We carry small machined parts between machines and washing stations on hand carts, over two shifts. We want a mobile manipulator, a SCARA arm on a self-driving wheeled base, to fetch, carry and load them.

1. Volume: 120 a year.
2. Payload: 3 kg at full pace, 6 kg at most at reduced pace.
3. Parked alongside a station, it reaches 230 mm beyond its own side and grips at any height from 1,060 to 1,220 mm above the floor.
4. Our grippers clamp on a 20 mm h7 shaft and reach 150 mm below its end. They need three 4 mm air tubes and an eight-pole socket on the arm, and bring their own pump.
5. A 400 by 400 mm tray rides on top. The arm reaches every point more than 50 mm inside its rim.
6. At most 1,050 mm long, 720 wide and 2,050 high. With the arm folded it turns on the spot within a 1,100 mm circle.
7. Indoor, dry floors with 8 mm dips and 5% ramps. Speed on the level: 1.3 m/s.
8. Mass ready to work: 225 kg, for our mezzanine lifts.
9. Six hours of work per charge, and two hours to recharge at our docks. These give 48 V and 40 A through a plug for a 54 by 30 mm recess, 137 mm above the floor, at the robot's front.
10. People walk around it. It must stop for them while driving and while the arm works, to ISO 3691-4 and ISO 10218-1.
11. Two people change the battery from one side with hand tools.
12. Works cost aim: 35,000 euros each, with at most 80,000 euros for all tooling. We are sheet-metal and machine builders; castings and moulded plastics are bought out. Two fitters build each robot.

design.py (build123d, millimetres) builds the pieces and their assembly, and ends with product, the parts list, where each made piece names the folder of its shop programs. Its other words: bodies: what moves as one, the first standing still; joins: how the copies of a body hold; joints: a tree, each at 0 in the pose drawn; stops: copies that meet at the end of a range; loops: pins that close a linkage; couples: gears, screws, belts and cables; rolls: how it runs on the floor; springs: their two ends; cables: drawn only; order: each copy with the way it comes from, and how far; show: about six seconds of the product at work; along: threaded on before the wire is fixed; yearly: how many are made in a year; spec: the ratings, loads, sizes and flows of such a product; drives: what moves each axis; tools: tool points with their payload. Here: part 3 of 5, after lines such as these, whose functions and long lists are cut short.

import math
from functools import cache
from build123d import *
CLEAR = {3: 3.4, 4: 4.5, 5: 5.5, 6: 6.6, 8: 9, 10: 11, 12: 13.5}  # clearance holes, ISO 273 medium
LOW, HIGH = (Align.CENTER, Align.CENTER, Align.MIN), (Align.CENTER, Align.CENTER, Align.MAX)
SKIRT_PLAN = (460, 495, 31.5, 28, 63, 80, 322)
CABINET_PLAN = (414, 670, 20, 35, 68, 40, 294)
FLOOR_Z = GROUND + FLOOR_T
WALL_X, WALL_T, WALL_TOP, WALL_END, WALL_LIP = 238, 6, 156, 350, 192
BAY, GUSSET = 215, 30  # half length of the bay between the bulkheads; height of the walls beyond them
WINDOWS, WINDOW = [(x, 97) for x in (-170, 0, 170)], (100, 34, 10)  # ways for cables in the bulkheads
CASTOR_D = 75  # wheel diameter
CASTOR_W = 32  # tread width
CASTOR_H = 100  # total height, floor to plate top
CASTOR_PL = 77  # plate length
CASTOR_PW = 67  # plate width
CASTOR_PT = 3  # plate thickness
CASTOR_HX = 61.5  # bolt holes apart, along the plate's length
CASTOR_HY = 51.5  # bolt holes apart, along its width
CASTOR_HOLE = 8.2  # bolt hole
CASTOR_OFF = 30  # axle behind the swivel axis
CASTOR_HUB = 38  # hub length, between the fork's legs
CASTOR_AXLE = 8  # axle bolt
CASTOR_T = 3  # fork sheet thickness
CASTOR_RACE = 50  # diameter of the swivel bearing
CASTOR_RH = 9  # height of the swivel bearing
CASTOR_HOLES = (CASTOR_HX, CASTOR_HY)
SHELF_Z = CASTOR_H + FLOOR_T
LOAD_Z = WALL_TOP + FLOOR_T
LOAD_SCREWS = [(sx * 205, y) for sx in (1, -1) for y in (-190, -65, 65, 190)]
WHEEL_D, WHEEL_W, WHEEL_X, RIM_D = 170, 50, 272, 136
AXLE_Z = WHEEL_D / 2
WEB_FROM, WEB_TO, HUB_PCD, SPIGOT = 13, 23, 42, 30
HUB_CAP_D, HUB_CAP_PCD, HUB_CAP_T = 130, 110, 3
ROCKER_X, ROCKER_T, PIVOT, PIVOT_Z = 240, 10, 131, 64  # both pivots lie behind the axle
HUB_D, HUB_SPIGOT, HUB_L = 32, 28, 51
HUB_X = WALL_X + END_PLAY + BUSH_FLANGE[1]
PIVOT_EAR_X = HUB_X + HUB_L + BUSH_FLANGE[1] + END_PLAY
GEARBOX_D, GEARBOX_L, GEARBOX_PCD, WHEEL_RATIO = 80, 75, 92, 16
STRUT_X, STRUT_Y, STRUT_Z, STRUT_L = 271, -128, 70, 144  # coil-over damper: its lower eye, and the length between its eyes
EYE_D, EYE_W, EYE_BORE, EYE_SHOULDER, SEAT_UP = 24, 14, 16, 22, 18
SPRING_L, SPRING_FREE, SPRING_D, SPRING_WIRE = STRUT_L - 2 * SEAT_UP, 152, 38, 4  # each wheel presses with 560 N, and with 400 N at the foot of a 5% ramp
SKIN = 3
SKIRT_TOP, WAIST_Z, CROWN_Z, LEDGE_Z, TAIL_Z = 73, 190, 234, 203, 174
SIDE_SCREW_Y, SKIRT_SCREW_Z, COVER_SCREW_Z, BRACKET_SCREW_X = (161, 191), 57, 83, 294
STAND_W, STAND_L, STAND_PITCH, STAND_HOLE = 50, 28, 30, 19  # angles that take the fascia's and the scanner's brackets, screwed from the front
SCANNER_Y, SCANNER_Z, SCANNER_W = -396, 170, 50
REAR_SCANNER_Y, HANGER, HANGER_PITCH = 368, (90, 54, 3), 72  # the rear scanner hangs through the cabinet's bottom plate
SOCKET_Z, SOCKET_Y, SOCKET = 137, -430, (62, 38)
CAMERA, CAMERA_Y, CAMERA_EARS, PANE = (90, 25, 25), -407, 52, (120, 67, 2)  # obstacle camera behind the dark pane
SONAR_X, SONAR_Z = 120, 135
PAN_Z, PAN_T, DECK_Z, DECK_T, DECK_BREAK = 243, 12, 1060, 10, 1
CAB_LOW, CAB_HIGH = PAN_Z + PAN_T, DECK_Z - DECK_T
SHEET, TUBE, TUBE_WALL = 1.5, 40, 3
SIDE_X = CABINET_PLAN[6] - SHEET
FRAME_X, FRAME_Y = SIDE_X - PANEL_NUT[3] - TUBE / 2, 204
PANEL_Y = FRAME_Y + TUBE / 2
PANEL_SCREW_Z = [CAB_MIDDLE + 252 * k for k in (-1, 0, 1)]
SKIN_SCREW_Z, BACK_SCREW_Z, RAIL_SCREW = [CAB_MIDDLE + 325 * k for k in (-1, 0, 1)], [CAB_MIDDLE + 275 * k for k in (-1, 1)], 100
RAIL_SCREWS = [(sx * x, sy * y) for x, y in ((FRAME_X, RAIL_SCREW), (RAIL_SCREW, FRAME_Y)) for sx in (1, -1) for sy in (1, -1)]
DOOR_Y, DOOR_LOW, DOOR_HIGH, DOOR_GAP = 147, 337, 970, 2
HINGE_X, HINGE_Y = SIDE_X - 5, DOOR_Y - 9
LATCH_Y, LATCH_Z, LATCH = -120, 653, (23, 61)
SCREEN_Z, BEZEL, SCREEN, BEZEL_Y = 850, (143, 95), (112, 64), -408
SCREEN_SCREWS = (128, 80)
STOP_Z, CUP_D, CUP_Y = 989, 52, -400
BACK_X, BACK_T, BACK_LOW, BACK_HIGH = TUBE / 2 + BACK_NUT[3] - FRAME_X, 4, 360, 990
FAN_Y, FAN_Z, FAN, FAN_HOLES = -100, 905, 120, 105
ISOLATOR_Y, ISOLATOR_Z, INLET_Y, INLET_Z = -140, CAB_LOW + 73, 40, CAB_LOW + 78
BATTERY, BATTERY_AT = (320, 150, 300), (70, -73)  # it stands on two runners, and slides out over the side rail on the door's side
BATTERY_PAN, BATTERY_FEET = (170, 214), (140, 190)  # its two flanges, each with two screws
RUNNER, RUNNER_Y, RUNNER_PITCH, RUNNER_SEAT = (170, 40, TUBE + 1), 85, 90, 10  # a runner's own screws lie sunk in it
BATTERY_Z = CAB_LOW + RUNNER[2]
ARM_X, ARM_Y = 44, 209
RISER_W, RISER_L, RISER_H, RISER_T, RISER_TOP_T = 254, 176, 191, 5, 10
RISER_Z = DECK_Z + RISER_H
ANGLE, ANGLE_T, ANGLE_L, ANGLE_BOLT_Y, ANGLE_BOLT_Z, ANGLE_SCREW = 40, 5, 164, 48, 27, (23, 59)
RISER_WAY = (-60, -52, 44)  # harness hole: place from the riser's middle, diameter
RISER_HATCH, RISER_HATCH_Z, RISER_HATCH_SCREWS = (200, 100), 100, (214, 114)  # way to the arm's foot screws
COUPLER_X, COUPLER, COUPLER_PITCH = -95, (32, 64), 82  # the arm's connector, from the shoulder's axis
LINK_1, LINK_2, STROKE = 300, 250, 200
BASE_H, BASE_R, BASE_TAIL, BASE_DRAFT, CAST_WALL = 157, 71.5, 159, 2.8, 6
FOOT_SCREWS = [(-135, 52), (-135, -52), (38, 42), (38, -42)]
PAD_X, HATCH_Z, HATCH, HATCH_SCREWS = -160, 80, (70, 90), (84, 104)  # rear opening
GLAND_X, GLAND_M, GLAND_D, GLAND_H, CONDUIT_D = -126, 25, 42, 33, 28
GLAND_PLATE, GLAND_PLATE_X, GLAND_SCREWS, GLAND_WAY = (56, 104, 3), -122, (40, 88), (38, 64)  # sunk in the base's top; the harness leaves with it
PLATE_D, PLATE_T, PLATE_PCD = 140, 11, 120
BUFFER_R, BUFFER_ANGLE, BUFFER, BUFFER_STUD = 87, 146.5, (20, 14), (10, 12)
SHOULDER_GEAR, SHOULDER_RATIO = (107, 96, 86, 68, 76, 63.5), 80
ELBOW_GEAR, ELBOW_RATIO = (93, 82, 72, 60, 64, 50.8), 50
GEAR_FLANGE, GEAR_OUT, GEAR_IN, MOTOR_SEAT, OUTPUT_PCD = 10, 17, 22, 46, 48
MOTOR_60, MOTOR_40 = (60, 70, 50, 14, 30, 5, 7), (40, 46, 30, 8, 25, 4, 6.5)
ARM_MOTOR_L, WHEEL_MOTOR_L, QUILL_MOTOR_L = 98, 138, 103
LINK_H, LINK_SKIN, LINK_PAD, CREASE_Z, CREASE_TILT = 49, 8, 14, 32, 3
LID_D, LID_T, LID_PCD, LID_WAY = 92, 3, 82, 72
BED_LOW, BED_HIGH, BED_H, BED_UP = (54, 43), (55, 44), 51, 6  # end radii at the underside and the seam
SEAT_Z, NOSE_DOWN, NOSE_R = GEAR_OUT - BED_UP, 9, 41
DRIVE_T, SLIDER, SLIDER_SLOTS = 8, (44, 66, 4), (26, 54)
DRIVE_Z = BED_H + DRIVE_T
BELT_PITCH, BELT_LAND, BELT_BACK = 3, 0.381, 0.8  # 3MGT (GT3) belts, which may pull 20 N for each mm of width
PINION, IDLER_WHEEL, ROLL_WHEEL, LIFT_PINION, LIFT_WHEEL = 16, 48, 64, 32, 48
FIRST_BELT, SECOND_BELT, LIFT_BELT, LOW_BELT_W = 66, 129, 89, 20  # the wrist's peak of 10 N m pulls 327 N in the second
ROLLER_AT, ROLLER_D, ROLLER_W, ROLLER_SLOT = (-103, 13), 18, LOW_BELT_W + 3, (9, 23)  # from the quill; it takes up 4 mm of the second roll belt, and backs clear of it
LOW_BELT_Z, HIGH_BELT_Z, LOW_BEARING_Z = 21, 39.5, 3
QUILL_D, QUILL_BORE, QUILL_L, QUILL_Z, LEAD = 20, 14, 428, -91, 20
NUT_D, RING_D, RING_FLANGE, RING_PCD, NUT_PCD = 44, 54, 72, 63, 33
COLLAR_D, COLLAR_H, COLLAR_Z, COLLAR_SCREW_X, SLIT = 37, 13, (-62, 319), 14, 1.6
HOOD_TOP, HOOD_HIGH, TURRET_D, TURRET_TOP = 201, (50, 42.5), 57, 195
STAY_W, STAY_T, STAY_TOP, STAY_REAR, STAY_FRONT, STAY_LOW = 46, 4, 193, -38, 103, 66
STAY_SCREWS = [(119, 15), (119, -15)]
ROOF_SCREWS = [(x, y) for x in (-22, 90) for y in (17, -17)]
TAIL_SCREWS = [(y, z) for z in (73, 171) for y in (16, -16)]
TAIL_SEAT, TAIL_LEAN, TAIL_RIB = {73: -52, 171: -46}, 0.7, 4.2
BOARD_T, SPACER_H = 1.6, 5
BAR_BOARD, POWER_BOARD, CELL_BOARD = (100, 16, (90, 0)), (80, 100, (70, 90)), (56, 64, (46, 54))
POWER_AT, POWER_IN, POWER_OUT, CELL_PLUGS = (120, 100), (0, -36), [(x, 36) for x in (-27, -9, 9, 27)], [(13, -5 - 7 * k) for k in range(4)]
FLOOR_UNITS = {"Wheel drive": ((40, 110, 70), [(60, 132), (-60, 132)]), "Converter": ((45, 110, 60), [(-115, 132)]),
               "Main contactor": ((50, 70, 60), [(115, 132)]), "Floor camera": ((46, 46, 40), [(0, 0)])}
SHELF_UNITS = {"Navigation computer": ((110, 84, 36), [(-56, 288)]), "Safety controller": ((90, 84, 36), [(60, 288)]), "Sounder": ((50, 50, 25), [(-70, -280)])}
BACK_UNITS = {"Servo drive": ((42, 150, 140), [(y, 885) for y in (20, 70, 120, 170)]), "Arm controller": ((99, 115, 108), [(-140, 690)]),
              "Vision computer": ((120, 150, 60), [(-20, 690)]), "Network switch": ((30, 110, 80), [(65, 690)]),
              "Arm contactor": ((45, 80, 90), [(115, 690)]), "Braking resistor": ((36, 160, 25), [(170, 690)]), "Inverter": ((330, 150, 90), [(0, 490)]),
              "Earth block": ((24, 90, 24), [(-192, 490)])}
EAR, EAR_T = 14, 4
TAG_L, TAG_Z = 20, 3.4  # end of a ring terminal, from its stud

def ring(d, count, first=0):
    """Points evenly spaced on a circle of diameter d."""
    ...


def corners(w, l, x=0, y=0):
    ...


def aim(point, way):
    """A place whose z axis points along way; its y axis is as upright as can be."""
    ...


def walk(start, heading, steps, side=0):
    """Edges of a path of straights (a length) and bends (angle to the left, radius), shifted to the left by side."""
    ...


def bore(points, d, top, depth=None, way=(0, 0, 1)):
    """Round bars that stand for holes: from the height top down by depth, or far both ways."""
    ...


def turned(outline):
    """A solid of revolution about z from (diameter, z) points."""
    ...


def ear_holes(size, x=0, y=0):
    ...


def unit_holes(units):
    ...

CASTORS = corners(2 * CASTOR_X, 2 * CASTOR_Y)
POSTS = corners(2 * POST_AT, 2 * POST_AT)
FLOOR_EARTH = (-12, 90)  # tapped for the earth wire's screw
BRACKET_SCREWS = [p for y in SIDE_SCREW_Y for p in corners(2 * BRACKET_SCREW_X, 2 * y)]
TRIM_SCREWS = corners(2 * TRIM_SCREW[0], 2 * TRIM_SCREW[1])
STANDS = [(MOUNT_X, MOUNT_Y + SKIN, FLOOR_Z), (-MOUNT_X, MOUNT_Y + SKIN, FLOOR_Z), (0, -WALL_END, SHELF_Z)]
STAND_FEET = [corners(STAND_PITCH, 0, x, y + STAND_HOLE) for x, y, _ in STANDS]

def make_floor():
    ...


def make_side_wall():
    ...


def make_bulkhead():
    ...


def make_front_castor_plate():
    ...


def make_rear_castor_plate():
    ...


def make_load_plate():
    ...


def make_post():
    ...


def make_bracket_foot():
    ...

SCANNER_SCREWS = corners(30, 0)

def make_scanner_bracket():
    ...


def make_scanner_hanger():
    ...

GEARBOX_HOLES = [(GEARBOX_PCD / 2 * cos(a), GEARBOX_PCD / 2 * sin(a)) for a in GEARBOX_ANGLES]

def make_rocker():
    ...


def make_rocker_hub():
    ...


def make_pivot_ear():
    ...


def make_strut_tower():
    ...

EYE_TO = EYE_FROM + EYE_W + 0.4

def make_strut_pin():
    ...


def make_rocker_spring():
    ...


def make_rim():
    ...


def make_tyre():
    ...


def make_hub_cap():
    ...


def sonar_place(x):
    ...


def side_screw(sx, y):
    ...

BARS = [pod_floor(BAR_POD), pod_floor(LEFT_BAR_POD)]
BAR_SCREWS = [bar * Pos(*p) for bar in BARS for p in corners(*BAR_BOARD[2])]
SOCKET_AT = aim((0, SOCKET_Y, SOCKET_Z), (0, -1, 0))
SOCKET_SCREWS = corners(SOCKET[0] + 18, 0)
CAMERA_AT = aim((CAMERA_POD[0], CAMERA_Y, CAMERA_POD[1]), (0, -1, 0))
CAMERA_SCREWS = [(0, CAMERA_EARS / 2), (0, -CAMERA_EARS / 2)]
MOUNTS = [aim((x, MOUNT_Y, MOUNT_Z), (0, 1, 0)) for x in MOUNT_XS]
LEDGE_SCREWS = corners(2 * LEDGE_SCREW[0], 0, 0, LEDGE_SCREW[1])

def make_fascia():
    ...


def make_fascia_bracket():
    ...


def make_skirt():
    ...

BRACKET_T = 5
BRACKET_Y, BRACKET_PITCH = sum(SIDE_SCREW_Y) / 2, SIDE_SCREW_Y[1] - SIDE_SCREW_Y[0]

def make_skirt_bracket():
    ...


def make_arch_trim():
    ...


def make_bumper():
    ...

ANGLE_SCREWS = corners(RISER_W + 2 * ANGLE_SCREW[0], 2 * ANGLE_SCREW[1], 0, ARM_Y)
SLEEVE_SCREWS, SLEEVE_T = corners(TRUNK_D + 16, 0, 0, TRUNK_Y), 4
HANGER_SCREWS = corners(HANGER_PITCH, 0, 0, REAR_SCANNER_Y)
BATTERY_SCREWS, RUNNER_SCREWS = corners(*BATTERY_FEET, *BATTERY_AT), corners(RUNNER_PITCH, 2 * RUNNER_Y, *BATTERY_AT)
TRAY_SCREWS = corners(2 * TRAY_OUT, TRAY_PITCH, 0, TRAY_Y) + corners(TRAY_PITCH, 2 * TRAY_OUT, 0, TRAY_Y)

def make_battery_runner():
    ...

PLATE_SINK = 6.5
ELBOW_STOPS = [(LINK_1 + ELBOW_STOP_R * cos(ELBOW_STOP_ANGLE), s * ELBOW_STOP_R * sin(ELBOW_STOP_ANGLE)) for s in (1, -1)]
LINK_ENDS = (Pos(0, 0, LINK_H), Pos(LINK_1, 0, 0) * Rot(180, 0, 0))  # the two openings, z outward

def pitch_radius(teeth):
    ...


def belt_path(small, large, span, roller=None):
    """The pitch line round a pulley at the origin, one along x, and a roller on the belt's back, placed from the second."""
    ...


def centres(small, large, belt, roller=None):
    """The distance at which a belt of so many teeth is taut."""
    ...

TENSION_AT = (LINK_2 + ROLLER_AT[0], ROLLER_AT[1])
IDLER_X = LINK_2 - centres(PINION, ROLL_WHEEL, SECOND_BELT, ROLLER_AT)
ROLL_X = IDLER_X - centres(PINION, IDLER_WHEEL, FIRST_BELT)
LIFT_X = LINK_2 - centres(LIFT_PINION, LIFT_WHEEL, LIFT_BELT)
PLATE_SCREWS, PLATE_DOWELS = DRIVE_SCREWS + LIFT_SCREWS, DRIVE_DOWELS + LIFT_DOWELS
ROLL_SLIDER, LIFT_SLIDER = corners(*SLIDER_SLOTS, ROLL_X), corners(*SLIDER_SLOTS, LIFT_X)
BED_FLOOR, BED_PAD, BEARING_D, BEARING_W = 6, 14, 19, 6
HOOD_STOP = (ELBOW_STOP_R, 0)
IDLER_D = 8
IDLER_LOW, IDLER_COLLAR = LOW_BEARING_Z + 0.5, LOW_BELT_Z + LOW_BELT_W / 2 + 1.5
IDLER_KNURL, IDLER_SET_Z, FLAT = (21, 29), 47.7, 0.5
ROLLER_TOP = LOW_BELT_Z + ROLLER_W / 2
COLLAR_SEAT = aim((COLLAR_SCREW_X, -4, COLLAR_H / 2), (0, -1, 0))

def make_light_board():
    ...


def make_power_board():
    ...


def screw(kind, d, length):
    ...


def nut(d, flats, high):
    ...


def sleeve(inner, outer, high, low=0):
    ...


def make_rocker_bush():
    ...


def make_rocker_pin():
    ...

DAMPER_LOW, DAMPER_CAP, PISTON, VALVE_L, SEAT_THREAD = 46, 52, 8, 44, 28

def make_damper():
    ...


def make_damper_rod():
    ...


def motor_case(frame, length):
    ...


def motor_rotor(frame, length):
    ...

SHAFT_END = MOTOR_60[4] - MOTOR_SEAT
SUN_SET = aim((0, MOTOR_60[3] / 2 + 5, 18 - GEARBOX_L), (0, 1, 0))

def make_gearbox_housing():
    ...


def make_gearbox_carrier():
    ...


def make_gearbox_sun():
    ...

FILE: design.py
def make_castor_plate():
    with BuildPart() as plate:
        with Locations((0, 0, -CASTOR_PT / 2)):
            Box(CASTOR_PL, CASTOR_PW, CASTOR_PT)
        fillet(plate.edges().filter_by(Axis.Z), 2.5 * CASTOR_PT)
        with GridLocations(CASTOR_HX, CASTOR_HY, 2, 2):
            Hole(CASTOR_HOLE / 2)
        with Locations((0, 0, -CASTOR_PT)):  # upper ball race
            Cone(0.36 * CASTOR_RACE, 0.46 * CASTOR_RACE, 0.45 * CASTOR_RH, rotation=(180, 0, 0), align=(Align.CENTER, Align.CENTER, Align.MIN))
        floor = CASTOR_PT + CASTOR_RH + CASTOR_T
        with Locations((0, 0, -floor / 2 - 0.2)):  # king pin, riveted under the fork
            Cylinder(CASTOR_AXLE / 2 + 1, floor + 0.4 - CASTOR_PT)
        with Locations((0, 0, -floor - 0.2)):
            Cone(0.8 * CASTOR_AXLE + 1, 0.6 * CASTOR_AXLE, 0.3 * CASTOR_AXLE, rotation=(180, 0, 0), align=(Align.CENTER, Align.CENTER, Align.MIN))
        Cylinder(0.8 * CASTOR_AXLE, CASTOR_PT, mode=Mode.SUBTRACT)  # the pin's head lies sunk in the plate
    return plate.part


def make_castor_fork():
    top, axle = -CASTOR_PT - CASTOR_RH, CASTOR_D / 2 - CASTOR_H
    with BuildPart() as fork:
        with BuildSketch(Plane.YZ):  # bent sheet: a crown and two legs
            with Locations((0, top - CASTOR_H)):
                RectangleRounded(CASTOR_HUB + 2 * CASTOR_T, 2 * CASTOR_H, 2.5 * CASTOR_T)
                RectangleRounded(CASTOR_HUB, 2 * CASTOR_H - 2 * CASTOR_T, 1.5 * CASTOR_T, mode=Mode.SUBTRACT)
        extrude(amount=2 * CASTOR_D, both=True)
        with BuildSketch(Plane.XZ):  # outline from the side
            with Locations((-CASTOR_OFF, axle)):
                Circle(1.3 * CASTOR_AXLE)
            with Locations((0, top - CASTOR_RH / 2)):
                Rectangle(CASTOR_RACE, CASTOR_RH)
            make_hull()
        extrude(amount=CASTOR_D, both=True, mode=Mode.INTERSECT)
        with Locations((0, 0, top)):  # lower ball race
            Cone(CASTOR_RACE / 2, 0.46 * CASTOR_RACE, 0.5 * CASTOR_RH, align=(Align.CENTER, Align.CENTER, Align.MIN))
        with Locations((0, 0, top)):
            Cylinder(CASTOR_AXLE / 2 + 1.1, 3 * CASTOR_RH, mode=Mode.SUBTRACT)
        with Locations(Location((-CASTOR_OFF, 0, axle), (90, 0, 0))):
            Cylinder(CASTOR_AXLE / 2, CASTOR_HUB + 2 * CASTOR_T + 1.6 * CASTOR_AXLE)
        for side in (-1, 1):  # bolt head and nut
            with BuildSketch(Plane((-CASTOR_OFF, side * (CASTOR_HUB / 2 + CASTOR_T), axle), (1, 0, 0), (0, side, 0))):
                RegularPolygon(0.8 * CASTOR_AXLE, 6, major_radius=False)
            extrude(amount=0.65 * CASTOR_AXLE)
    return fork.part

def make_castor_wheel():
    with BuildPart() as wheel:
        with Locations(Location((-CASTOR_OFF, 0, CASTOR_D / 2 - CASTOR_H), (90, 0, 0))):
            Cylinder(CASTOR_D / 2, CASTOR_W)
        fillet(wheel.edges().filter_by(GeomType.CIRCLE), 0.16 * CASTOR_W)
        for side in (-1, 1):
            with Locations(Location((-CASTOR_OFF, side * CASTOR_W / 2, CASTOR_D / 2 - CASTOR_H), (90, 0, 0))):
                Cylinder(0.38 * CASTOR_D, 0.06 * CASTOR_W, mode=Mode.SUBTRACT)  # the rim lies in from the tread
                Cylinder(0.33 * CASTOR_D, 0.6 * CASTOR_W, mode=Mode.SUBTRACT)
        with Locations(Location((-CASTOR_OFF, 0, CASTOR_D / 2 - CASTOR_H), (90, 0, 0))):
            Cylinder(0.9 * CASTOR_AXLE + 2, CASTOR_HUB - 0.4)
            Cylinder(CASTOR_AXLE / 2 + 0.1, 2 * CASTOR_HUB, mode=Mode.SUBTRACT)
    return wheel.part


def teeth_of(count, low, high):
    """The toothed part of a 3MGT pulley."""
    tip = pitch_radius(count) - BELT_LAND
    with BuildPart() as wheel:
        with BuildSketch(Plane.XY.offset(low)):
            Circle(tip)
            with PolarLocations(tip, count):
                Rectangle(2.5, 1.9, mode=Mode.SUBTRACT)
        extrude(amount=high - low)
    return wheel.part


PINION_SET_Z = 49.7


def motor_pulley(count):
    flange = 2 * pitch_radius(count) + 4
    with BuildPart() as pulley:
        add(teeth_of(count, HIGH_BELT_Z - 5, HIGH_BELT_Z + 5))
        add(turned([(0, 33.3), (flange, 33.3), (flange, HIGH_BELT_Z - 5), (10, HIGH_BELT_Z - 5), (10, HIGH_BELT_Z + 5), (flange, HIGH_BELT_Z + 5), (flange, 45.7), (18, 45.7), (18, 53.7), (0, 53.7)]))
        Hole(MOTOR_40[3] / 2 + 0.01, DRIVE_Z)
        for way in ((1, 0, 0), (0, 1, 0)):
            add(bore([(0, PINION_SET_Z)], 4, 10, 10, way), mode=Mode.SUBTRACT)
    return pulley.part


def make_idler_pinion():
    foot, low, high = LOW_BEARING_Z + BEARING_W, LOW_BELT_Z - (LOW_BELT_W + 1) / 2, LOW_BELT_Z + (LOW_BELT_W + 1) / 2
    with BuildPart() as pulley:
        add(teeth_of(PINION, low, high))
        add(turned([(0, foot), (11, foot), (11, low - 1), (19, low - 1), (19, low), (10, low), (10, high), (19, high), (19, IDLER_COLLAR), (0, IDLER_COLLAR)]))
        Hole(IDLER_D / 2 - 0.005)
    return pulley.part


def make_idler_wheel():
    with BuildPart() as pulley:
        add(teeth_of(IDLER_WHEEL, 34, 45))
        add(turned([(0, 45), (18, 45), (18, 50.4), (11, 50.4), (11, BED_H), (0, BED_H)]))
        Hole(IDLER_D / 2 + 0.01)
        for way in ((1, 0, 0), (0, 1, 0)):
            add(bore([(0, IDLER_SET_Z)], 4, 10, 10, way), mode=Mode.SUBTRACT)
    return pulley.part


ROLL_WHEEL_W, LIFT_NUT_LOW, NUT_SINK = LOW_BELT_W + 2, 45, 4.5
SPLINE_TOP = LOW_BELT_Z - ROLL_WHEEL_W / 2


def nut_pulley(count, high):
    """Bored and drilled to suit a rotary nut, which lies at z = 0."""
    with BuildPart() as pulley:
        add(teeth_of(count, 0, high))
        Hole(QUILL_D / 2 + 1)
        with Locations((0, 0, high)):
            with PolarLocations(NUT_PCD / 2, 4, 45):
                CounterBoreHole(CLEAR[4] / 2, 7.6 / 2, NUT_SINK)
    return pulley.part


def belt(small, large, count, width, roller=None):
    """An endless toothed belt from a pulley at the origin to one along x; its teeth show on the free runs."""
    path = belt_path(small, large, centres(small, large, count, roller), roller)
    with BuildPart() as loop:
        with BuildSketch():
            add(Face(Wire(walk(*path, -BELT_BACK))))
            add(Face(Wire(walk(*path, BELT_LAND))), mode=Mode.SUBTRACT)
            for run in walk(*path, BELT_LAND + 0.45)[::2]:
                with Locations(*[Pos(run @ (k * BELT_PITCH / run.length)) for k in range(3, int((run.length - 8) / BELT_PITCH))]):
                    Rectangle(1.6, 1.3, rotation=math.degrees(math.atan2((run % 0).Y, (run % 0).X)))
        extrude(amount=width / 2, both=True)
    return loop.part


def spline_grooves(radius, low, high):
    return bore(ring(QUILL_D + 1, 3, 30), 2 * radius, high, high - low)


def make_quill():
    with BuildPart() as quill:  # the tool end is 20 h7; the ball thread is drawn at its major diameter
        add(turned([(QUILL_BORE, 0), (QUILL_D - 1, 0), (QUILL_D, 0.5), (QUILL_D, QUILL_L - 0.5), (QUILL_D - 1, QUILL_L), (QUILL_BORE, QUILL_L)]))
        add(spline_grooves(1.5, 0, QUILL_L), mode=Mode.SUBTRACT)
        with Locations((0, QUILL_D / 2, 15)):  # flat for the tool's clamp
            Box(12, 2, 12, mode=Mode.SUBTRACT)
    return quill.part


def rotary_nut(low, high, race):
    return turned([(QUILL_D + 0.1, low), (NUT_D - 1, low), (NUT_D, low + 0.5), (NUT_D, race - 5), (NUT_D + 4, race - 3), (NUT_D + 4, race + 3), (NUT_D, race + 5), (NUT_D, high), (QUILL_D + 0.1, high)])


def nut_ring(outside, race):
    low, high = outside[0][1], outside[-1][1]
    return turned([(NUT_D + 0.1, low), *outside, (NUT_D + 0.1, high), (NUT_D + 0.1, race + 5), (NUT_D + 4.1, race + 3), (NUT_D + 4.1, race - 3), (NUT_D + 0.1, race - 5)])


RING_LOW, RING_SINK, RING_TOP = -NOSE_DOWN - 17, 9, DRIVE_Z + 7


def make_spline_nut():
    with BuildPart() as body:
        add(rotary_nut(COLLAR_Z[0] + COLLAR_H + 1, SPLINE_TOP, -NOSE_DOWN))
        add(spline_grooves(1.45, -40, 0))  # the rows of balls
        add(bore(ring(NUT_PCD, 4, 45), 4, SPLINE_TOP, 9), mode=Mode.SUBTRACT)
    return body.part


def make_spline_ring():
    with BuildPart() as body:
        add(nut_ring([(RING_FLANGE, RING_LOW), (RING_FLANGE, -NOSE_DOWN), (RING_D - 0.03, -NOSE_DOWN), (RING_D - 0.03, 7.5), (RING_D - 1, 8)], -NOSE_DOWN))
        add(bore(ring(RING_PCD, 6), CLEAR[4], 0), mode=Mode.SUBTRACT)
        add(bore(ring(RING_PCD, 6), 7.4, RING_LOW + RING_SINK, RING_SINK), mode=Mode.SUBTRACT)
    return body.part


def make_lift_nut():
    with BuildPart() as body:
        add(rotary_nut(LIFT_NUT_LOW, COLLAR_Z[1] - STROKE - 1, DRIVE_Z + 3))
        add(bore(ring(NUT_PCD, 4, 45), 4, LIFT_NUT_LOW + 9, 9), mode=Mode.SUBTRACT)
    return body.part


def make_lift_ring():
    with BuildPart() as body:
        add(nut_ring([(RING_D - 1, 47), (RING_D - 0.03, 47.5), (RING_D - 0.03, DRIVE_Z), (RING_FLANGE, DRIVE_Z), (RING_FLANGE, RING_TOP), (RING_D, RING_TOP), (RING_D, RING_TOP + 10)], DRIVE_Z + 3))
        add(bore(ring(RING_PCD, 6), CLEAR[4], 0), mode=Mode.SUBTRACT)
    return body.part


def make_buffer():
    stud, length = BUFFER_STUD
    return turned([(0, -length), (stud, -length), (stud, 0), (BUFFER[0], 0), (BUFFER[0], BUFFER[1] - 1), (BUFFER[0] - 2, BUFFER[1]), (0, BUFFER[1])])


def make_gland():
    with BuildPart() as gland:
        add(turned([(19, -11), (GLAND_M, -11), (GLAND_M, 0), (36, 0), (36, 11), (GLAND_D, 11), (GLAND_D, GLAND_H - 4), (GLAND_D - 5, GLAND_H), (CONDUIT_D + 0.5, GLAND_H), (CONDUIT_D + 0.5, 14), (19, 14)]))
        add(nut(GLAND_M, 36, 7))
        with BuildSketch(Plane.XY.offset(11)):  # flats of the cap nut
            Circle(GLAND_D)
            RegularPolygon(GLAND_D / 2 - 2, 6, major_radius=False, mode=Mode.SUBTRACT)
        extrude(amount=GLAND_H, mode=Mode.SUBTRACT)
    return gland.part


def grommet(hole, wall):
    """A rubber ring that lines a rounded hole in a plate from z = 0 to wall."""
    with BuildPart() as lining:
        for grow, low, high in ((0, 0, wall), (1, -1.5, 0), (1, wall, wall + 1.5)):
            with BuildSketch(Plane.XY.offset(low)):
                RectangleRounded(hole[0] + 2 * grow, hole[1] + 2 * grow, hole[2] + grow)
                RectangleRounded(hole[0] - 4, hole[1] - 4, hole[2] - 2, mode=Mode.SUBTRACT)
            extrude(amount=high - low)
    return lining.part


def deck_grommet():
    d = RISER_WAY[2]
    return turned([(d - 4, 2), (d + 6, 2), (d + 6, 0), (d, 0), (d, -DECK_T), (d + 2, -DECK_T), (d - 1, -DECK_T - 3), (d - 4, -DECK_T - 3)])


def rivet_nut(d, body, head, high, length, thread):
    """Drawn before it is set."""
    return turned([(d, high - length), (body - 0.8, high - length), (body, high - length + 0.4), (body, 0), (head, 0), (head, high),
                   (1.18 * d, high), (1.18 * d, high - length + thread), (d, high - length + thread)])


def make_earth_stud():
    return turned([(0, 0), (6.5, 0), (6.5, 1), (4.5, 1), (4.5, 2), (5, 2), (5, 11.5), (4, 12), (0, 12)])


def make_earth_tag():
    with BuildPart() as tag:  # lies on the stud's flange; its barrel points along -y
        with BuildSketch(Plane.XY.offset(1)):
            Circle(4.75)
            Rectangle(4, 12, align=(Align.CENTER, Align.MAX))
            Circle(5.3 / 2, mode=Mode.SUBTRACT)
        extrude(amount=1)
        with Locations(aim((0, -TAG_L, TAG_Z), (0, 1, 0))):
            Cylinder(2.5, 11, align=LOW)
    return tag.part


def panel_part(head, thread, length):
    """A round part for a panel hole: its head's outline above z = 0, its threaded neck below."""
    return turned([(0, -length), (thread - 2, -length), (thread - 2, -14), (thread, -14), (thread, 0), *head])


def stop_button(d, high):
    return panel_part([(28, 0), (28, 5), (18, 6), (18, high - 13), (d, high - 12), (d, high - 4), (d - 6, high - 0.5), (d - 14, high), (d - 15, high - 0.6), (0, high - 0.6)], 22, 40)


def corner_lamp():
    return panel_part([(34, 0), (34, 11), (31, 18), (24, 23.5), (13, 27), (0, 28)], 22, 26)


def make_push_button():
    return panel_part([(24, 0), (24, 3.5), (21, 6), (17, 6), (17, 4.5), (15.5, 4.5), (15, 6.5), (0, 7)], 19, 30)


def small_fitting(d, high, inner, wall=SKIN):
    return turned([(inner, -wall - 2.5), (d - 0.6, -wall - 2.5), (d + 0.8, -wall), (d - 0.1, -wall), (d - 0.1, 0), (d + 2.5, 0), (d + 2.5, 4), (d + 0.5, 4), (d + 0.5, high), (inner, high)])


ISOLATOR_L = 56


def make_isolator():
    with BuildPart() as switch:  # mounted from behind the panel; its lever takes a padlock
        add(turned([(0, -ISOLATOR_L), (52, -ISOLATOR_L), (52, 0), (22, 0), (22, 10), (0, 10)]))
        Box(20, 6, 28, align=LOW)
        add(bore([(0, 20)], 7, 0, way=(0, 1, 0)), mode=Mode.SUBTRACT)
    return switch.part


COUPLER_LOW, COUPLER_TOP = -21, 34


def make_arm_socket():
    with BuildPart() as socket:
        with BuildSketch():
            RectangleRounded(*COUPLER, 4)
        extrude(amount=COUPLER_LOW)
        Box(COUPLER[0] + 8, COUPLER_PITCH + 14, EAR_T, align=LOW)
        with GridLocations(1, COUPLER_PITCH, 1, 2):
            Hole(CLEAR[4] / 2)
        with Locations((0, 0, EAR_T)):
            Box(COUPLER[0] - 8, COUPLER[1] - 8, 10, align=HIGH, mode=Mode.SUBTRACT)
    return socket.part


def make_arm_plug():
    with BuildPart() as plug:
        with BuildSketch(Plane.XY.offset(EAR_T)):
            RectangleRounded(*COUPLER, 4)
        extrude(amount=COUPLER_TOP - EAR_T)
        with Locations((0, 0, EAR_T)):
            Box(COUPLER[0] - 8.2, COUPLER[1] - 8.2, 9.5, align=HIGH)
    return plug.part


def boxed_unit(size):
    """A housed unit with fixing ears, cooling ribs along its sides, and keyed sockets on its face and ends."""
    w, l, h = size
    with BuildPart() as unit:
        Box(w, l, h, align=LOW)
        Box(w, l + 2 * EAR, EAR_T, align=LOW)
        with Locations(*ear_holes(size)):
            Hole(CLEAR[4] / 2)
        with Locations(*[(s * w / 2, 0, h * k / 6) for s in (1, -1) for k in range(1, 6)]):
            Box(3, l - 12, h / 14, mode=Mode.SUBTRACT)
        with Locations(*[(0, k * l / 3, h) for k in (-1, 0, 1)]):
            Box(w - 10, l / 4, 3, align=LOW)
        with Locations((0, 0, 0.6 * h)):
            Box(w - 10, l + 4, h / 2)
    return unit.part


BATTERY_PLUG_X, LOAD_PLUG_Z, CHARGE_PLUG_Z = -120, 79, 109  # on its rear face
HANDLE, HANDLE_PITCH = (12, 124, 42), 240


def make_battery():
    with BuildPart() as pack:
        Box(*BATTERY, align=LOW)
        Box(*BATTERY_PAN, EAR_T, align=LOW)
        fillet(pack.edges().filter_by(Axis.Z).group_by(SortBy.LENGTH)[-1], 6)
        with Locations(*corners(*BATTERY_FEET)):
            Hole(CLEAR[8] / 2)
        with Locations((BATTERY_PLUG_X, BATTERY[1] / 2, LOAD_PLUG_Z)):  # load plug
            Box(34, 16, 16)
        with Locations((BATTERY_PLUG_X, BATTERY[1] / 2, CHARGE_PLUG_Z)):  # charge plug
            Box(60, 16, 16)
        with Locations(*[(s * HANDLE_PITCH / 2, 0, BATTERY[2]) for s in (1, -1)]):  # lifting handles
            Box(*HANDLE, align=LOW)
            Box(HANDLE[0], HANDLE[1] - 2 * HANDLE[0], HANDLE[2] - HANDLE[0], align=LOW, mode=Mode.SUBTRACT)
    return pack.part


def make_scanner():
    with BuildPart() as scanner:
        with BuildSketch():
            RectangleRounded(SCANNER_W, SCANNER_W, 6)
        extrude(amount=LEDGE_Z + 1 - SCANNER_Z)
        add(turned([(0, 30), (45, 30), (45, 37), (43, 37), (41, 66), (43, 66), (43, 69), (40, 70), (0, 70)]))
        with Locations((0, SCANNER_W / 2, 0)):  # post in its blind sector
            Box(20, 8, 69, align=(Align.CENTER, Align.MAX, Align.MIN))
        add(bore(corners(SCANNER_W - 10, SCANNER_W - 10), 4.5, LEDGE_Z + 2.5 - SCANNER_Z, 3))  # heads of its own screws
        add(bore(SCANNER_SCREWS, 4, 9, 9), mode=Mode.SUBTRACT)
    return scanner.part


def make_camera():
    with BuildPart() as camera:
        with BuildSketch():
            RectangleRounded(*CAMERA[:2], 8)
        extrude(amount=-CAMERA[2])
        Box(16, CAMERA_EARS + 12, 3, align=HIGH)
        with Locations(*CAMERA_SCREWS):
            Hole(CLEAR[4] / 2)
        with GridLocations(25, 1, 3, 1):  # two lenses and the projector
            Hole(5, 1)
    return camera.part


def make_charging_socket():
    with BuildPart() as socket:
        Box(SOCKET[0] + 30, SOCKET[1], 3, align=HIGH)
        Box(*SOCKET, 24, align=HIGH)
        with Locations(*SOCKET_SCREWS):
            Hole(CLEAR[4] / 2)
        Box(SOCKET[0] - 8, SOCKET[1] - 8, 14, align=HIGH, mode=Mode.SUBTRACT)
        for x, y, d in ((-17, 0, 8), (17, 0, 8), (0, 0, 8), (-8, 9, 3), (8, 9, 3), (-8, -9, 3), (8, -9, 3)):
            with Locations((x, y, -14)):
                Cylinder(d / 2, 15, align=LOW)
    return socket.part


def make_screen():
    with BuildPart() as screen:
        Box(BEZEL[0], BEZEL[1], 3, align=HIGH)
        Box(SCREEN[0], SCREEN[1] + 4, 28, align=HIGH)
        Box(SCREEN[0] - 1, SCREEN[1] - 1, 8.5, align=LOW)
        with Locations(*corners(*SCREEN_SCREWS)):
            Hole(CLEAR[3] / 2)
    return screen.part


def make_fan():
    with BuildPart() as fan:
        with BuildSketch():
            RectangleRounded(FAN, FAN, 6)
            Circle(FAN / 2 - 3, mode=Mode.SUBTRACT)
            Circle(21)
            with PolarLocations(38, 7):
                Rectangle(42, 9, rotation=18)
            with Locations(*corners(FAN_HOLES, FAN_HOLES)):
                Circle(CLEAR[4] / 2, mode=Mode.SUBTRACT)
        extrude(amount=25)
    return fan.part


def make_fan_guard():
    with BuildPart() as guard:
        with BuildSketch():
            for radius in range(FAN // 2 - 2, 4, -7):
                Circle(radius)
                Circle(radius - 1.6, mode=Mode.SUBTRACT)
            with PolarLocations(40, 4, 45):
                Rectangle(64, 2)
            with Locations(*corners(FAN_HOLES, FAN_HOLES)):
                Circle(4.5)
                Circle(CLEAR[4] / 2, mode=Mode.SUBTRACT)
        extrude(amount=1.6)
    return guard.part


def make_hinge_block():
    """The half of a pivot hinge that is welded to the panel; z points away from the door."""
    with BuildPart() as block:
        with Locations((0, 0, 0.3)):
            Box(10, 16, 20, align=LOW)
        with Locations((0, 0, 0.3)):
            Cylinder(2.5, 22, align=HIGH)
    return block.part


def make_hinge_barrel():
    with BuildPart() as barrel:
        Cylinder(4.9, 30, align=HIGH)
        with Locations((2.5, 0, -DOOR_GAP)):
            Box(5, 8, 30 - DOOR_GAP, align=HIGH)
        Hole(5.1 / 2, 23)
    return barrel.part


def make_latch_body():
    with BuildPart() as latch:
        Box(*LATCH, 3, align=LOW)
        chamfer(latch.edges().group_by(Axis.Z)[-1], 1)
        Box(LATCH[0] - 4.4, LATCH[1] - 4.4, 10, align=HIGH)
        with BuildSketch(Plane.YZ):  # barbs that snap behind the door
            for s in (1, -1):
                Polygon(*[(s * y, z) for y, z in ((LATCH[1] / 2 - 3, -SHEET), (LATCH[1] / 2 - 3, -7), (LATCH[1] / 2 - 1.4, -SHEET))][::s], align=None)
        extrude(amount=5, both=True)
        with Locations((0, -6, 3)):  # the flush lever
            Box(LATCH[0] - 8, LATCH[1] - 22, 0.8, align=HIGH, mode=Mode.SUBTRACT)
        with Locations((0, 20)):
            Hole(8.1 / 2)
    return latch.part


def make_latch_cam():
    with BuildPart() as cam:
        add(turned([(0, -13), (8, -13), (8, 3), (0, 3)]))
        with BuildSketch(Plane.XZ):
            Polygon((6, -10.1), (6, -13), (-17, -13), (-17, -6), (-30, -6), (-30, -2 * SHEET), (-14, -2 * SHEET), (-14, -10.1), align=None)
        extrude(amount=6, both=True)
    return cam.part


# ---------------------------------------------------------------- where things stand
HALF_TURN, FLIP = Rot(0, 0, 180), Rot(180, 0, 0)
SIDES = (Pos(), HALF_TURN)
X, Y, Z = Vector(1, 0, 0), Vector(0, 1, 0), Vector(0, 0, 1)
ROCKER = aim((ROCKER_X, 0, AXLE_Z), X)
GEARBOX = ROCKER * Pos(0, 0, ROCKER_T)
WHEEL_MOTOR = GEARBOX * Pos(0, 0, -GEARBOX_L)
WHEEL = aim((WHEEL_X, 0, AXLE_Z), X)
ROCKERS = [ROCKER, aim((-ROCKER_X - ROCKER_T, 0, AXLE_Z), X)]


def mirrored(x, y, z, facing=1):
    """A place on the right and its image on the left; z points outward, or inward."""
    return [aim((s * x, y, z), s * facing * X) for s in (1, -1)]


PINS = mirrored(WALL_X, PIVOT, PIVOT_Z)
STRUTS = [Pos(s * STRUT_X, STRUT_Y, STRUT_Z) for s in (1, -1)]
STRUT_PINS = [p for z in (STRUT_Z, STRUT_Z + STRUT_L) for p in mirrored(ROCKER_X + ROCKER_T, STRUT_Y, z)]
SCANNERS = [Pos(0, SCANNER_Y, SCANNER_Z), Pos(0, REAR_SCANNER_Y, CAB_LOW) * FLIP]
ISOLATOR = aim((-SIDE_X, ISOLATOR_Y, ISOLATOR_Z), -X)
RIGHT_SIDE, LEFT_SIDE, BACKPLATE = aim((SIDE_X, 0, 0), X), aim((-SIDE_X, 0, 0), -X), aim((BACK_X, 0, 0), X)
FAN_AT = aim((-SIDE_X, FAN_Y, FAN_Z), X)
HINGES = [Pos(HINGE_X, HINGE_Y, DOOR_HIGH), Pos(HINGE_X, HINGE_Y, DOOR_LOW) * FLIP]
LATCH_AT = RIGHT_SIDE * Pos(LATCH_Y, LATCH_Z, SHEET)
SCREEN_AT = aim((0, BEZEL_Y + 10, SCREEN_Z), -Y)
CABINET_STOPS = [side * aim((0, CUP_Y, STOP_Z), -Y) for side in SIDES]
SONARS = [sonar_place(x) * Pos(0, 0, 0.05) for x in (SONAR_X, -SONAR_X)]
RISER = Pos(0, ARM_Y, DECK_Z)
BASE = Pos(ARM_X, ARM_Y, RISER_Z)
SHOULDER = BASE * Pos(0, 0, BASE_H)
REAR_PANEL = BASE * aim((PAD_X, 0, HATCH_Z), -X)
COUPLER_AT, RISER_HATCH_AT = BASE * Pos(COUPLER_X, 0), RISER * aim((0, RISER_L / 2, RISER_HATCH_Z), Y)
LINK = SHOULDER * Pos(0, 0, GEAR_OUT)
BED = LINK * Pos(LINK_1, 0, LINK_H + BED_UP)
ELBOW = BED * Pos(0, 0, SEAT_Z) * Rot(0, 180, 0)
NOSE, IDLER = BED * Pos(LINK_2, 0, 0), BED * Pos(IDLER_X, 0, 0)
ARM_MOTORS = [SHOULDER * Pos(0, 0, -MOTOR_SEAT) * Rot(0, 0, 90), ELBOW * Pos(0, 0, -MOTOR_SEAT)]
ROLL_MOTOR, LIFT_MOTOR = [BED * Pos(x, 0, DRIVE_Z + SLIDER[2]) * Rot(0, 0, -90) * FLIP for x in (ROLL_X, LIFT_X)]
PINIONS = [BED * Pos(x, 0, 0) * Rot(0, 0, -90) for x in (ROLL_X, LIFT_X)]
COLLARS = [NOSE * Pos(0, 0, z) for z in COLLAR_Z]
LIFT_PULLEY = NOSE * Pos(0, 0, LIFT_NUT_LOW) * FLIP
CELL_AT = REAR_PANEL * Pos(0, 0, -SPACER_H) * Rot(0, 180, 0)


def on(place, points, z=0, under=False):
    """Places at points of a face, z along its normal or, under it, against."""
    return [place * Pos(x, y, z) * (FLIP if under else Pos()) for x, y in points]


def both(places):
    return [side * place for side in SIDES for place in places]


def level(points, z, under=False):
    return on(Pos(), points, z, under)


def behind(places, wall):
    return [place * Pos(0, 0, -wall) * FLIP for place in places]


def unit_places(name):
    for units, plate in ((FLOOR_UNITS, Pos(0, 0, FLOOR_Z)), (SHELF_UNITS, Pos(0, 0, SHELF_Z)), (BACK_UNITS, BACKPLATE * Pos(0, 0, BACK_T))):
        if name in units:
            return on(plate, units[name][1])


def units_of(name):
    body = boxed_unit({**FLOOR_UNITS, **SHELF_UNITS, **BACK_UNITS}[name][0])
    return [place * body for place in unit_places(name)]


BULKHEADS = both([aim((0, -BAY, FLOOR_Z), -Y)])
UPRIGHTS = both([Pos(FRAME_X, FRAME_Y, CAB_LOW), Pos(FRAME_X, -FRAME_Y, CAB_HIGH) * FLIP])
PANEL_HOLES, BACK_HOLES = [[(s * FRAME_Y, z) for s in (1, -1) for z in heights] for heights in (PANEL_SCREW_Z, BACK_SCREW_Z)]
SKIN_HOLES = [aim((sx * FRAME_X, sy * PANEL_Y, z), -sy * Y) for sy in (-1, 1) for sx in (1, -1) for z in SKIN_SCREW_Z]
TENSIONER = BED * Pos(*TENSION_AT)
HUBS = [PINIONS[0] * Pos(0, 0, PINION_SET_Z), PINIONS[1] * Pos(0, 0, PINION_SET_Z), IDLER * Pos(0, 0, IDLER_SET_Z)]
SET_SCREWS = [hub * aim((9 - FLAT, 0, 0), X) for hub in HUBS] + both([GEARBOX * SUN_SET]) + [hub * aim((0, 9, 0), Y) for hub in HUBS]  # on the flat, and across it
EARTH_Z = 400
EARTHS = {  # the earth point of each piece that can be touched: a screw in the floor, studs on the others
    "Floor-1": Pos(*FLOOR_EARTH, FLOOR_Z) * HALF_TURN, "Cross rail-1": Pos(-50, FRAME_Y, CAB_LOW + TUBE),
    "Front skin-1": aim((0, SHEET - CABINET_PLAN[0], EARTH_Z), Y), "Rear skin-1": aim((0, CABINET_PLAN[0] - SHEET, EARTH_Z), -Y),
    "Riser-1": RISER * aim((RISER_WAY[0] + 25, RISER_T - RISER_L / 2, 110), Y), "Vent panel-1": aim((-SIDE_X, 160, EARTH_Z), X),
    "Door panel-1": aim((SIDE_X, 168, EARTH_Z + 30), -X), "Door-1": aim((SIDE_X, 70, EARTH_Z + 30), -X)}
EARTH_STUDS = list(EARTHS)[1:]
STEEL_EARTHS = ["Riser-1"]  # a stud is of the metal that it is welded to
ALLOY_EARTHS = [piece for piece in EARTH_STUDS if piece not in STEEL_EARTHS]
TRAILING = [place * Rot(0, 0, -90) for place in level(CASTORS, CASTOR_H)]
# Every screw in the wheels, rockers, castors, frame, battery, riser and the arm's joints and belt drives goes in with medium thread lock.
SCREWS = {  # standard, thread, length, places
    "Castor screw": ("ISO7380", 8, 10, level([p for spot in CASTORS for p in corners(*CASTOR_HOLES, *spot)], CASTOR_H - CASTOR_PT, True)),
    "Gearbox screw": ("ISO4762", 6, 16, both(on(GEARBOX, GEARBOX_HOLES, 8))),
    "Motor screw": ("ISO4762", 5, 16, [p for m in both([WHEEL_MOTOR]) + ARM_MOTORS for p in on(m, ring(MOTOR_60[1], 4, 45), -MOTOR_60[6], True)]),
    "Wheel screw": ("ISO4762", 6, 20, both(on(WHEEL, ring(HUB_PCD, 6), WEB_TO))),
    "Hub cap screw": ("ISO7380", 4, 10, both(on(WHEEL, ring(HUB_CAP_PCD, 12), WHEEL_W))),
    "Strut screw": ("ISO4762", 10, 40, [pin * Pos(0, 0, EYE_TO + 2) for pin in STRUT_PINS]),
    "Battery screw": ("ISO4762", 8, 16, level(BATTERY_SCREWS, BATTERY_Z + EAR_T)),
    "Runner screw": ("ISO4762", 6, 20, level(RUNNER_SCREWS, CAB_LOW + RUNNER_SEAT)),
    "Tray stop screw": ("ISO7380", 5, 12, level(TRAY_SCREWS, DECK_Z + SKIN)),
    "Unit screw": ("ISO4762", 4, 10, level(unit_holes(FLOOR_UNITS), FLOOR_Z + EAR_T) + level(unit_holes(SHELF_UNITS), SHELF_Z + EAR_T)),
    "Earth screw": ("ISO4762", 5, 10, [EARTHS["Floor-1"] * Pos(0, 0, 2)]),
    "Backplate unit screw": ("ISO4762", 4, 8, on(BACKPLATE, unit_holes(BACK_UNITS), BACK_T + EAR_T)),
    "Board screw": ("ISO4762", 3, 12, level(corners(*POWER_BOARD[2], *POWER_AT), CAB_LOW + SPACER_H + BOARD_T)),
    "Sleeve screw": ("ISO4762", 4, 12, level(SLEEVE_SCREWS, CAB_LOW + SLEEVE_T)),
    "Scanner screw": ("ISO4762", 4, 10, [p for place in SCANNERS for p in on(place, SCANNER_SCREWS, -SKIN, True)] + level(HANGER_SCREWS, CAB_LOW + HANGER[2])),
    "Nose screw": ("ISO4762", 4, 8, [aim((x + u, y - SKIN, z + STAND_HOLE), -Y) for x, y, z in STANDS for u, _ in corners(STAND_PITCH, 0)]),
    "Load plate screw": ("ISO7380", 6, 16, level(LOAD_SCREWS, LOAD_Z)),
    "Bracket screw": ("ISO4762", 5, 12, level(BRACKET_SCREWS, FLOOR_Z + BRACKET_T)),
    "Foot screw": ("ISO4762", 4, 10, level(TRIM_SCREWS + STAND_FEET[0] + STAND_FEET[1], FLOOR_Z + SKIN) + level(STAND_FEET[2], SHELF_Z + SKIN)),
    "Skirt screw": ("ISO7380", 5, 8, [aim((sx * SKIRT_PLAN[6], sy * y, SKIRT_SCREW_Z), sx * X) for sx in (1, -1) for sy in (1, -1) for y in SIDE_SCREW_Y]),
    "Cover screw": ("ISO7380", 5, 8, [side_screw(sx, sy * y) for sx in (1, -1) for sy in (1, -1) for y in SIDE_SCREW_Y]),

    "Ledge screw": ("ISO7380", 3, 8, level(LEDGE_SCREWS, LEDGE_Z)),
    "Fascia screw": ("TAPPING", 4.2, 13, [place * Pos(0, 0, SKIN) for place in MOUNTS]),
    "Socket screw": ("TAPPING", 4.2, 13, on(SOCKET_AT, SOCKET_SCREWS, -SKIN - 3, True)),
    "Camera screw": ("TAPPING", 4.2, 13, on(CAMERA_AT, CAMERA_SCREWS, -3, True)),
    "Light board screw": ("ISO7380", 3, 8, [place * Pos(0, 0, BOARD_T) for place in BAR_SCREWS]),
    "Post screw": ("ISO4762", 10, 30, level(POSTS, CAB_LOW)),
    "Frame screw": ("ISO4762", 8, 12, level(RAIL_SCREWS, CAB_LOW + TUBE_WALL) + level(RAIL_SCREWS, CAB_HIGH - TUBE_WALL, True)),
    "Skin screw": ("ISO4762", 5, 8, [hole * Pos(0, 0, TUBE_WALL) for hole in SKIN_HOLES]),
    "Panel screw": ("ISO7380", 4, 12, both(on(RIGHT_SIDE, PANEL_HOLES, SHEET))),
    "Backplate screw": ("ISO4762", 6, 20, on(BACKPLATE, BACK_HOLES, BACK_T)),
    "Fan screw": ("ISO7380", 4, 35, on(FAN_AT, corners(FAN_HOLES, FAN_HOLES), -SHEET, True)),
    "Screen screw": ("ISO7380", 3, 8, on(SCREEN_AT, corners(*SCREEN_SCREWS), -3, True)),
    "Angle bolt": ("ISO7380", 8, 20, [RISER * p for p in both(on(aim((RISER_W / 2, 0, 0), X), corners(2 * ANGLE_BOLT_Y, 0, 0, ANGLE_BOLT_Z), ANGLE_T))]),
    "Angle screw": ("ISO10642", 6, 16, level(ANGLE_SCREWS, DECK_Z + ANGLE_T - 0.03)),
    "Arm foot screw": ("ISO4762", 8, 30, on(BASE, FOOT_SCREWS, -RISER_TOP_T, True)),
    "Hatch screw": ("ISO7380", 4, 8, on(RISER_HATCH_AT, corners(*RISER_HATCH_SCREWS), SHEET)),
    "Arm socket screw": ("ISO4762", 4, 12, on(COUPLER_AT, [(0, s * COUPLER_PITCH / 2) for s in (1, -1)], EAR_T)),
    "Gland plate screw": ("ISO7380", 4, 10, on(SHOULDER, corners(*GLAND_SCREWS, GLAND_PLATE_X))),
    "Rear panel screw": ("ISO7380", 4, 10, on(REAR_PANEL, corners(*HATCH_SCREWS), 3)),
    "Cell board screw": ("ISO4762", 3, 10, on(CELL_AT, corners(*CELL_BOARD[2]), BOARD_T)),
    "Reducer screw": ("ISO4762", 5, 55, on(SHOULDER, ring(SHOULDER_GEAR[1], 8, 22.5), -MOTOR_SEAT, True) + on(ELBOW, ring(ELBOW_GEAR[1], 8, 22.5), -MOTOR_SEAT, True)),
    "Wave generator screw": ("ISO4762", 5, 12, [joint * Pos(0, 0, SHAFT_END + 4) for joint in (SHOULDER, ELBOW)]),
    "Shoulder plate screw": ("ISO4762", 6, 16, on(SHOULDER, ring(PLATE_PCD, 6, 30), PLATE_T - PLATE_SINK)),
    "Output screw": ("ISO4762", 6, 25, [p for end in LINK_ENDS for p in on(LINK * end, ring(OUTPUT_PCD, 8), LINK_PAD - LINK_H)]),
    "Lid screw": ("ISO10642", 3, 8, [p for end in LINK_ENDS for p in on(LINK * end, ring(LID_PCD, 4, 45), -0.04)]),
    "Elbow stop screw": ("DIN7984", 8, 12, on(LINK, ELBOW_STOPS, LINK_H)),
    "Elbow striker screw": ("DIN7984", 8, 12, on(BED, [HOOD_STOP], 0, True)),
    "Spline ring screw": ("ISO4762", 4, 20, on(NOSE, ring(RING_PCD, 6), RING_LOW + RING_SINK, True)),
    "Roll pulley screw": ("ISO4762", 4, 25, on(NOSE, ring(NUT_PCD, 4, 45), SPLINE_TOP + ROLL_WHEEL_W - NUT_SINK)),
    "Lift pulley screw": ("ISO4762", 4, 12, on(LIFT_PULLEY, ring(NUT_PCD, 4, 45), 11 - NUT_SINK)),
    "Lift ring screw": ("ISO4762", 4, 14, on(NOSE, ring(RING_PCD, 6), RING_TOP)),
    "Small motor screw": ("ISO4762", 4, 10, [p for m in (ROLL_MOTOR, LIFT_MOTOR) for p in on(m, ring(MOTOR_40[1], 4, 45), -MOTOR_40[6], True)]),
    "Motor plate screw": ("ISO4762", 4, 12, on(BED, ROLL_SLIDER + LIFT_SLIDER, DRIVE_Z + SLIDER[2])),
    "Roller screw": ("ISO7380", 5, 30, [TENSIONER * Pos(0, 0, ROLLER_TOP - ROLLER_W) * FLIP]),
    "Tension screw": ("ISO4762", 5, 16, [TENSIONER * Pos(0, 0, DRIVE_Z + 1)]),
    "Drive plate screw": ("ISO4762", 4, 16, on(BED, PLATE_SCREWS, DRIVE_Z)),
    "Stay screw": ("ISO4762", 4, 12, on(BED, STAY_SCREWS, DRIVE_Z + STAY_T)),
    "Collar screw": ("ISO4762", 4, 12, [collar * COLLAR_SEAT for collar in COLLARS]),
    "Roof screw": ("ISO7380", 4, 12, on(BED, ROOF_SCREWS, HOOD_TOP)),
    "Lower tail screw": ("ISO7380", 4, 20, [BED * aim((TAIL_SEAT[z], y, z), -X) for y, z in TAIL_SCREWS[:2]]),
    "Upper tail screw": ("ISO7380", 4, 12, [BED * aim((TAIL_SEAT[z], y, z), -X) for y, z in TAIL_SCREWS[2:]]),
}


def screws(name):
    return [place * screw(*SCREWS[name][:3]) for place in SCREWS[name][3]]


def copies(piece, places):
    return [place * piece for place in places]


if __name__ == "__main__":
    rails = ((CAB_LOW + TUBE / 2, Pos()), (CAB_HIGH - TUBE / 2, HALF_TURN))
    assembly = Compound(children=[
        make_floor(),  # Floor-1
        *copies(make_side_wall(), SIDES),  # Side wall
        *copies(make_bulkhead(), BULKHEADS),  # Bulkhead
        *copies(grommet(WINDOW, WALL_T), [p for plate in BULKHEADS for p in on(plate, WINDOWS)]),  # Window grommet
        make_front_castor_plate(),  # Front castor plate-1
        make_rear_castor_plate(),  # Rear castor plate-1
        *copies(make_castor_plate(), level(CASTORS, CASTOR_H)),  # Castor top
        *copies(make_castor_fork(), TRAILING),  # Castor fork
        *copies(make_castor_wheel(), TRAILING),  # Castor wheel
        *copies(make_rocker(), ROCKERS),  # Rocker
        *copies(make_rocker_hub(), mirrored(HUB_X, PIVOT, PIVOT_Z)),  # Rocker hub
        *copies(make_rocker_bush(), mirrored(HUB_X, PIVOT, PIVOT_Z, -1) + mirrored(HUB_X + HUB_L, PIVOT, PIVOT_Z)),  # Rocker bush
        *copies(make_pivot_ear(), mirrored(PIVOT_EAR_X, PIVOT, PIVOT_Z)),  # Pivot ear
        *copies(make_rocker_pin(), PINS),  # Rocker pin
        *copies(nut(12, 19, 10), behind(PINS, WALL_T)),  # Pin nut
        *copies(make_strut_tower(), mirrored(WALL_X, STRUT_Y, STRUT_Z + STRUT_L)),  # Strut tower
        *copies(make_strut_pin(), STRUT_PINS),  # Strut pin
        *copies(sleeve(10.5, 20, 2, 0), [pin * Pos(0, 0, EYE_TO) for pin in STRUT_PINS]),  # Strut washer
        *copies(make_damper(), STRUTS),  # Damper
        *copies(make_damper_rod(), STRUTS),  # Damper rod
        *copies(sleeve(SEAT_THREAD, SPRING_D, SEAT_UP, SEAT_UP - 5), STRUTS),  # Spring seat
        *copies(make_rocker_spring(), [strut * Pos(0, 0, SEAT_UP) for strut in STRUTS]),  # Rocker spring
        *copies(make_gearbox_housing(), both([GEARBOX])),  # Wheel gearbox housing
        *copies(make_gearbox_carrier(), both([GEARBOX])),  # Wheel gearbox carrier
        *copies(make_gearbox_sun(), both([GEARBOX])),  # Wheel gearbox sun
        *copies(motor_case(MOTOR_60, WHEEL_MOTOR_L), both([WHEEL_MOTOR])),  # Wheel motor
        *copies(motor_rotor(MOTOR_60, WHEEL_MOTOR_L), both([WHEEL_MOTOR])),  # Wheel motor rotor
        *copies(make_rim(), both([WHEEL])),  # Rim
        *copies(make_tyre(), both([WHEEL])),  # Tyre
        *copies(make_hub_cap(), both([WHEEL * Pos(0, 0, WHEEL_W - HUB_CAP_T)])),  # Hub cap
        Pos(*BATTERY_AT, BATTERY_Z) * make_battery(),  # Battery-1
        *copies(make_battery_runner(), [Pos(*BATTERY_AT, CAB_LOW) * side * Pos(0, RUNNER_Y, 0) for side in SIDES]),  # Battery runner
        *units_of("Wheel drive"),  # Wheel drive
        *units_of("Converter"),  # Converter
        *units_of("Main contactor"),  # Main contactor
        *units_of("Floor camera"),  # Floor camera
        *units_of("Navigation computer"),  # Navigation computer
        *units_of("Safety controller"),  # Safety controller
        *units_of("Sounder"),  # Sounder
        Pos(*POWER_AT, CAB_LOW + SPACER_H) * make_power_board(),  # Power board-1
        *copies(sleeve(3.2, 6, SPACER_H), level(corners(*POWER_BOARD[2], *POWER_AT), CAB_LOW) + on(CELL_AT, corners(*CELL_BOARD[2]), -SPACER_H)),  # Board spacer
        make_scanner_bracket(),  # Scanner bracket-1
        Pos(0, REAR_SCANNER_Y, CAB_LOW) * make_scanner_hanger(),  # Scanner hanger-1
        *copies(make_scanner(), SCANNERS),  # Laser scanner
        *copies(make_bracket_foot(), [Pos(*spot) for spot in STANDS]),  # Bracket foot
        Pos(0, 0, WALL_TOP) * make_load_plate(),  # Load plate-1
        *copies(make_post(), level(POSTS, LOAD_Z)),  # Post
        *copies(make_skirt_bracket(), both([Pos(0, BRACKET_Y), Pos(0, -BRACKET_Y)])),  # Skirt bracket
        *copies(make_skirt(), SIDES),  # Skirt
        *copies(make_bumper(), SIDES),  # Bumper
        *copies(make_arch_trim(), SIDES),  # Arch trim
        make_fascia(),  # Fascia-1
        *copies(make_fascia_bracket(), [aim((x, y, 0), -Y) for x, y, _ in STANDS[:2]]),  # Fascia bracket
        *copies(make_light_board(), BARS),  # Light board
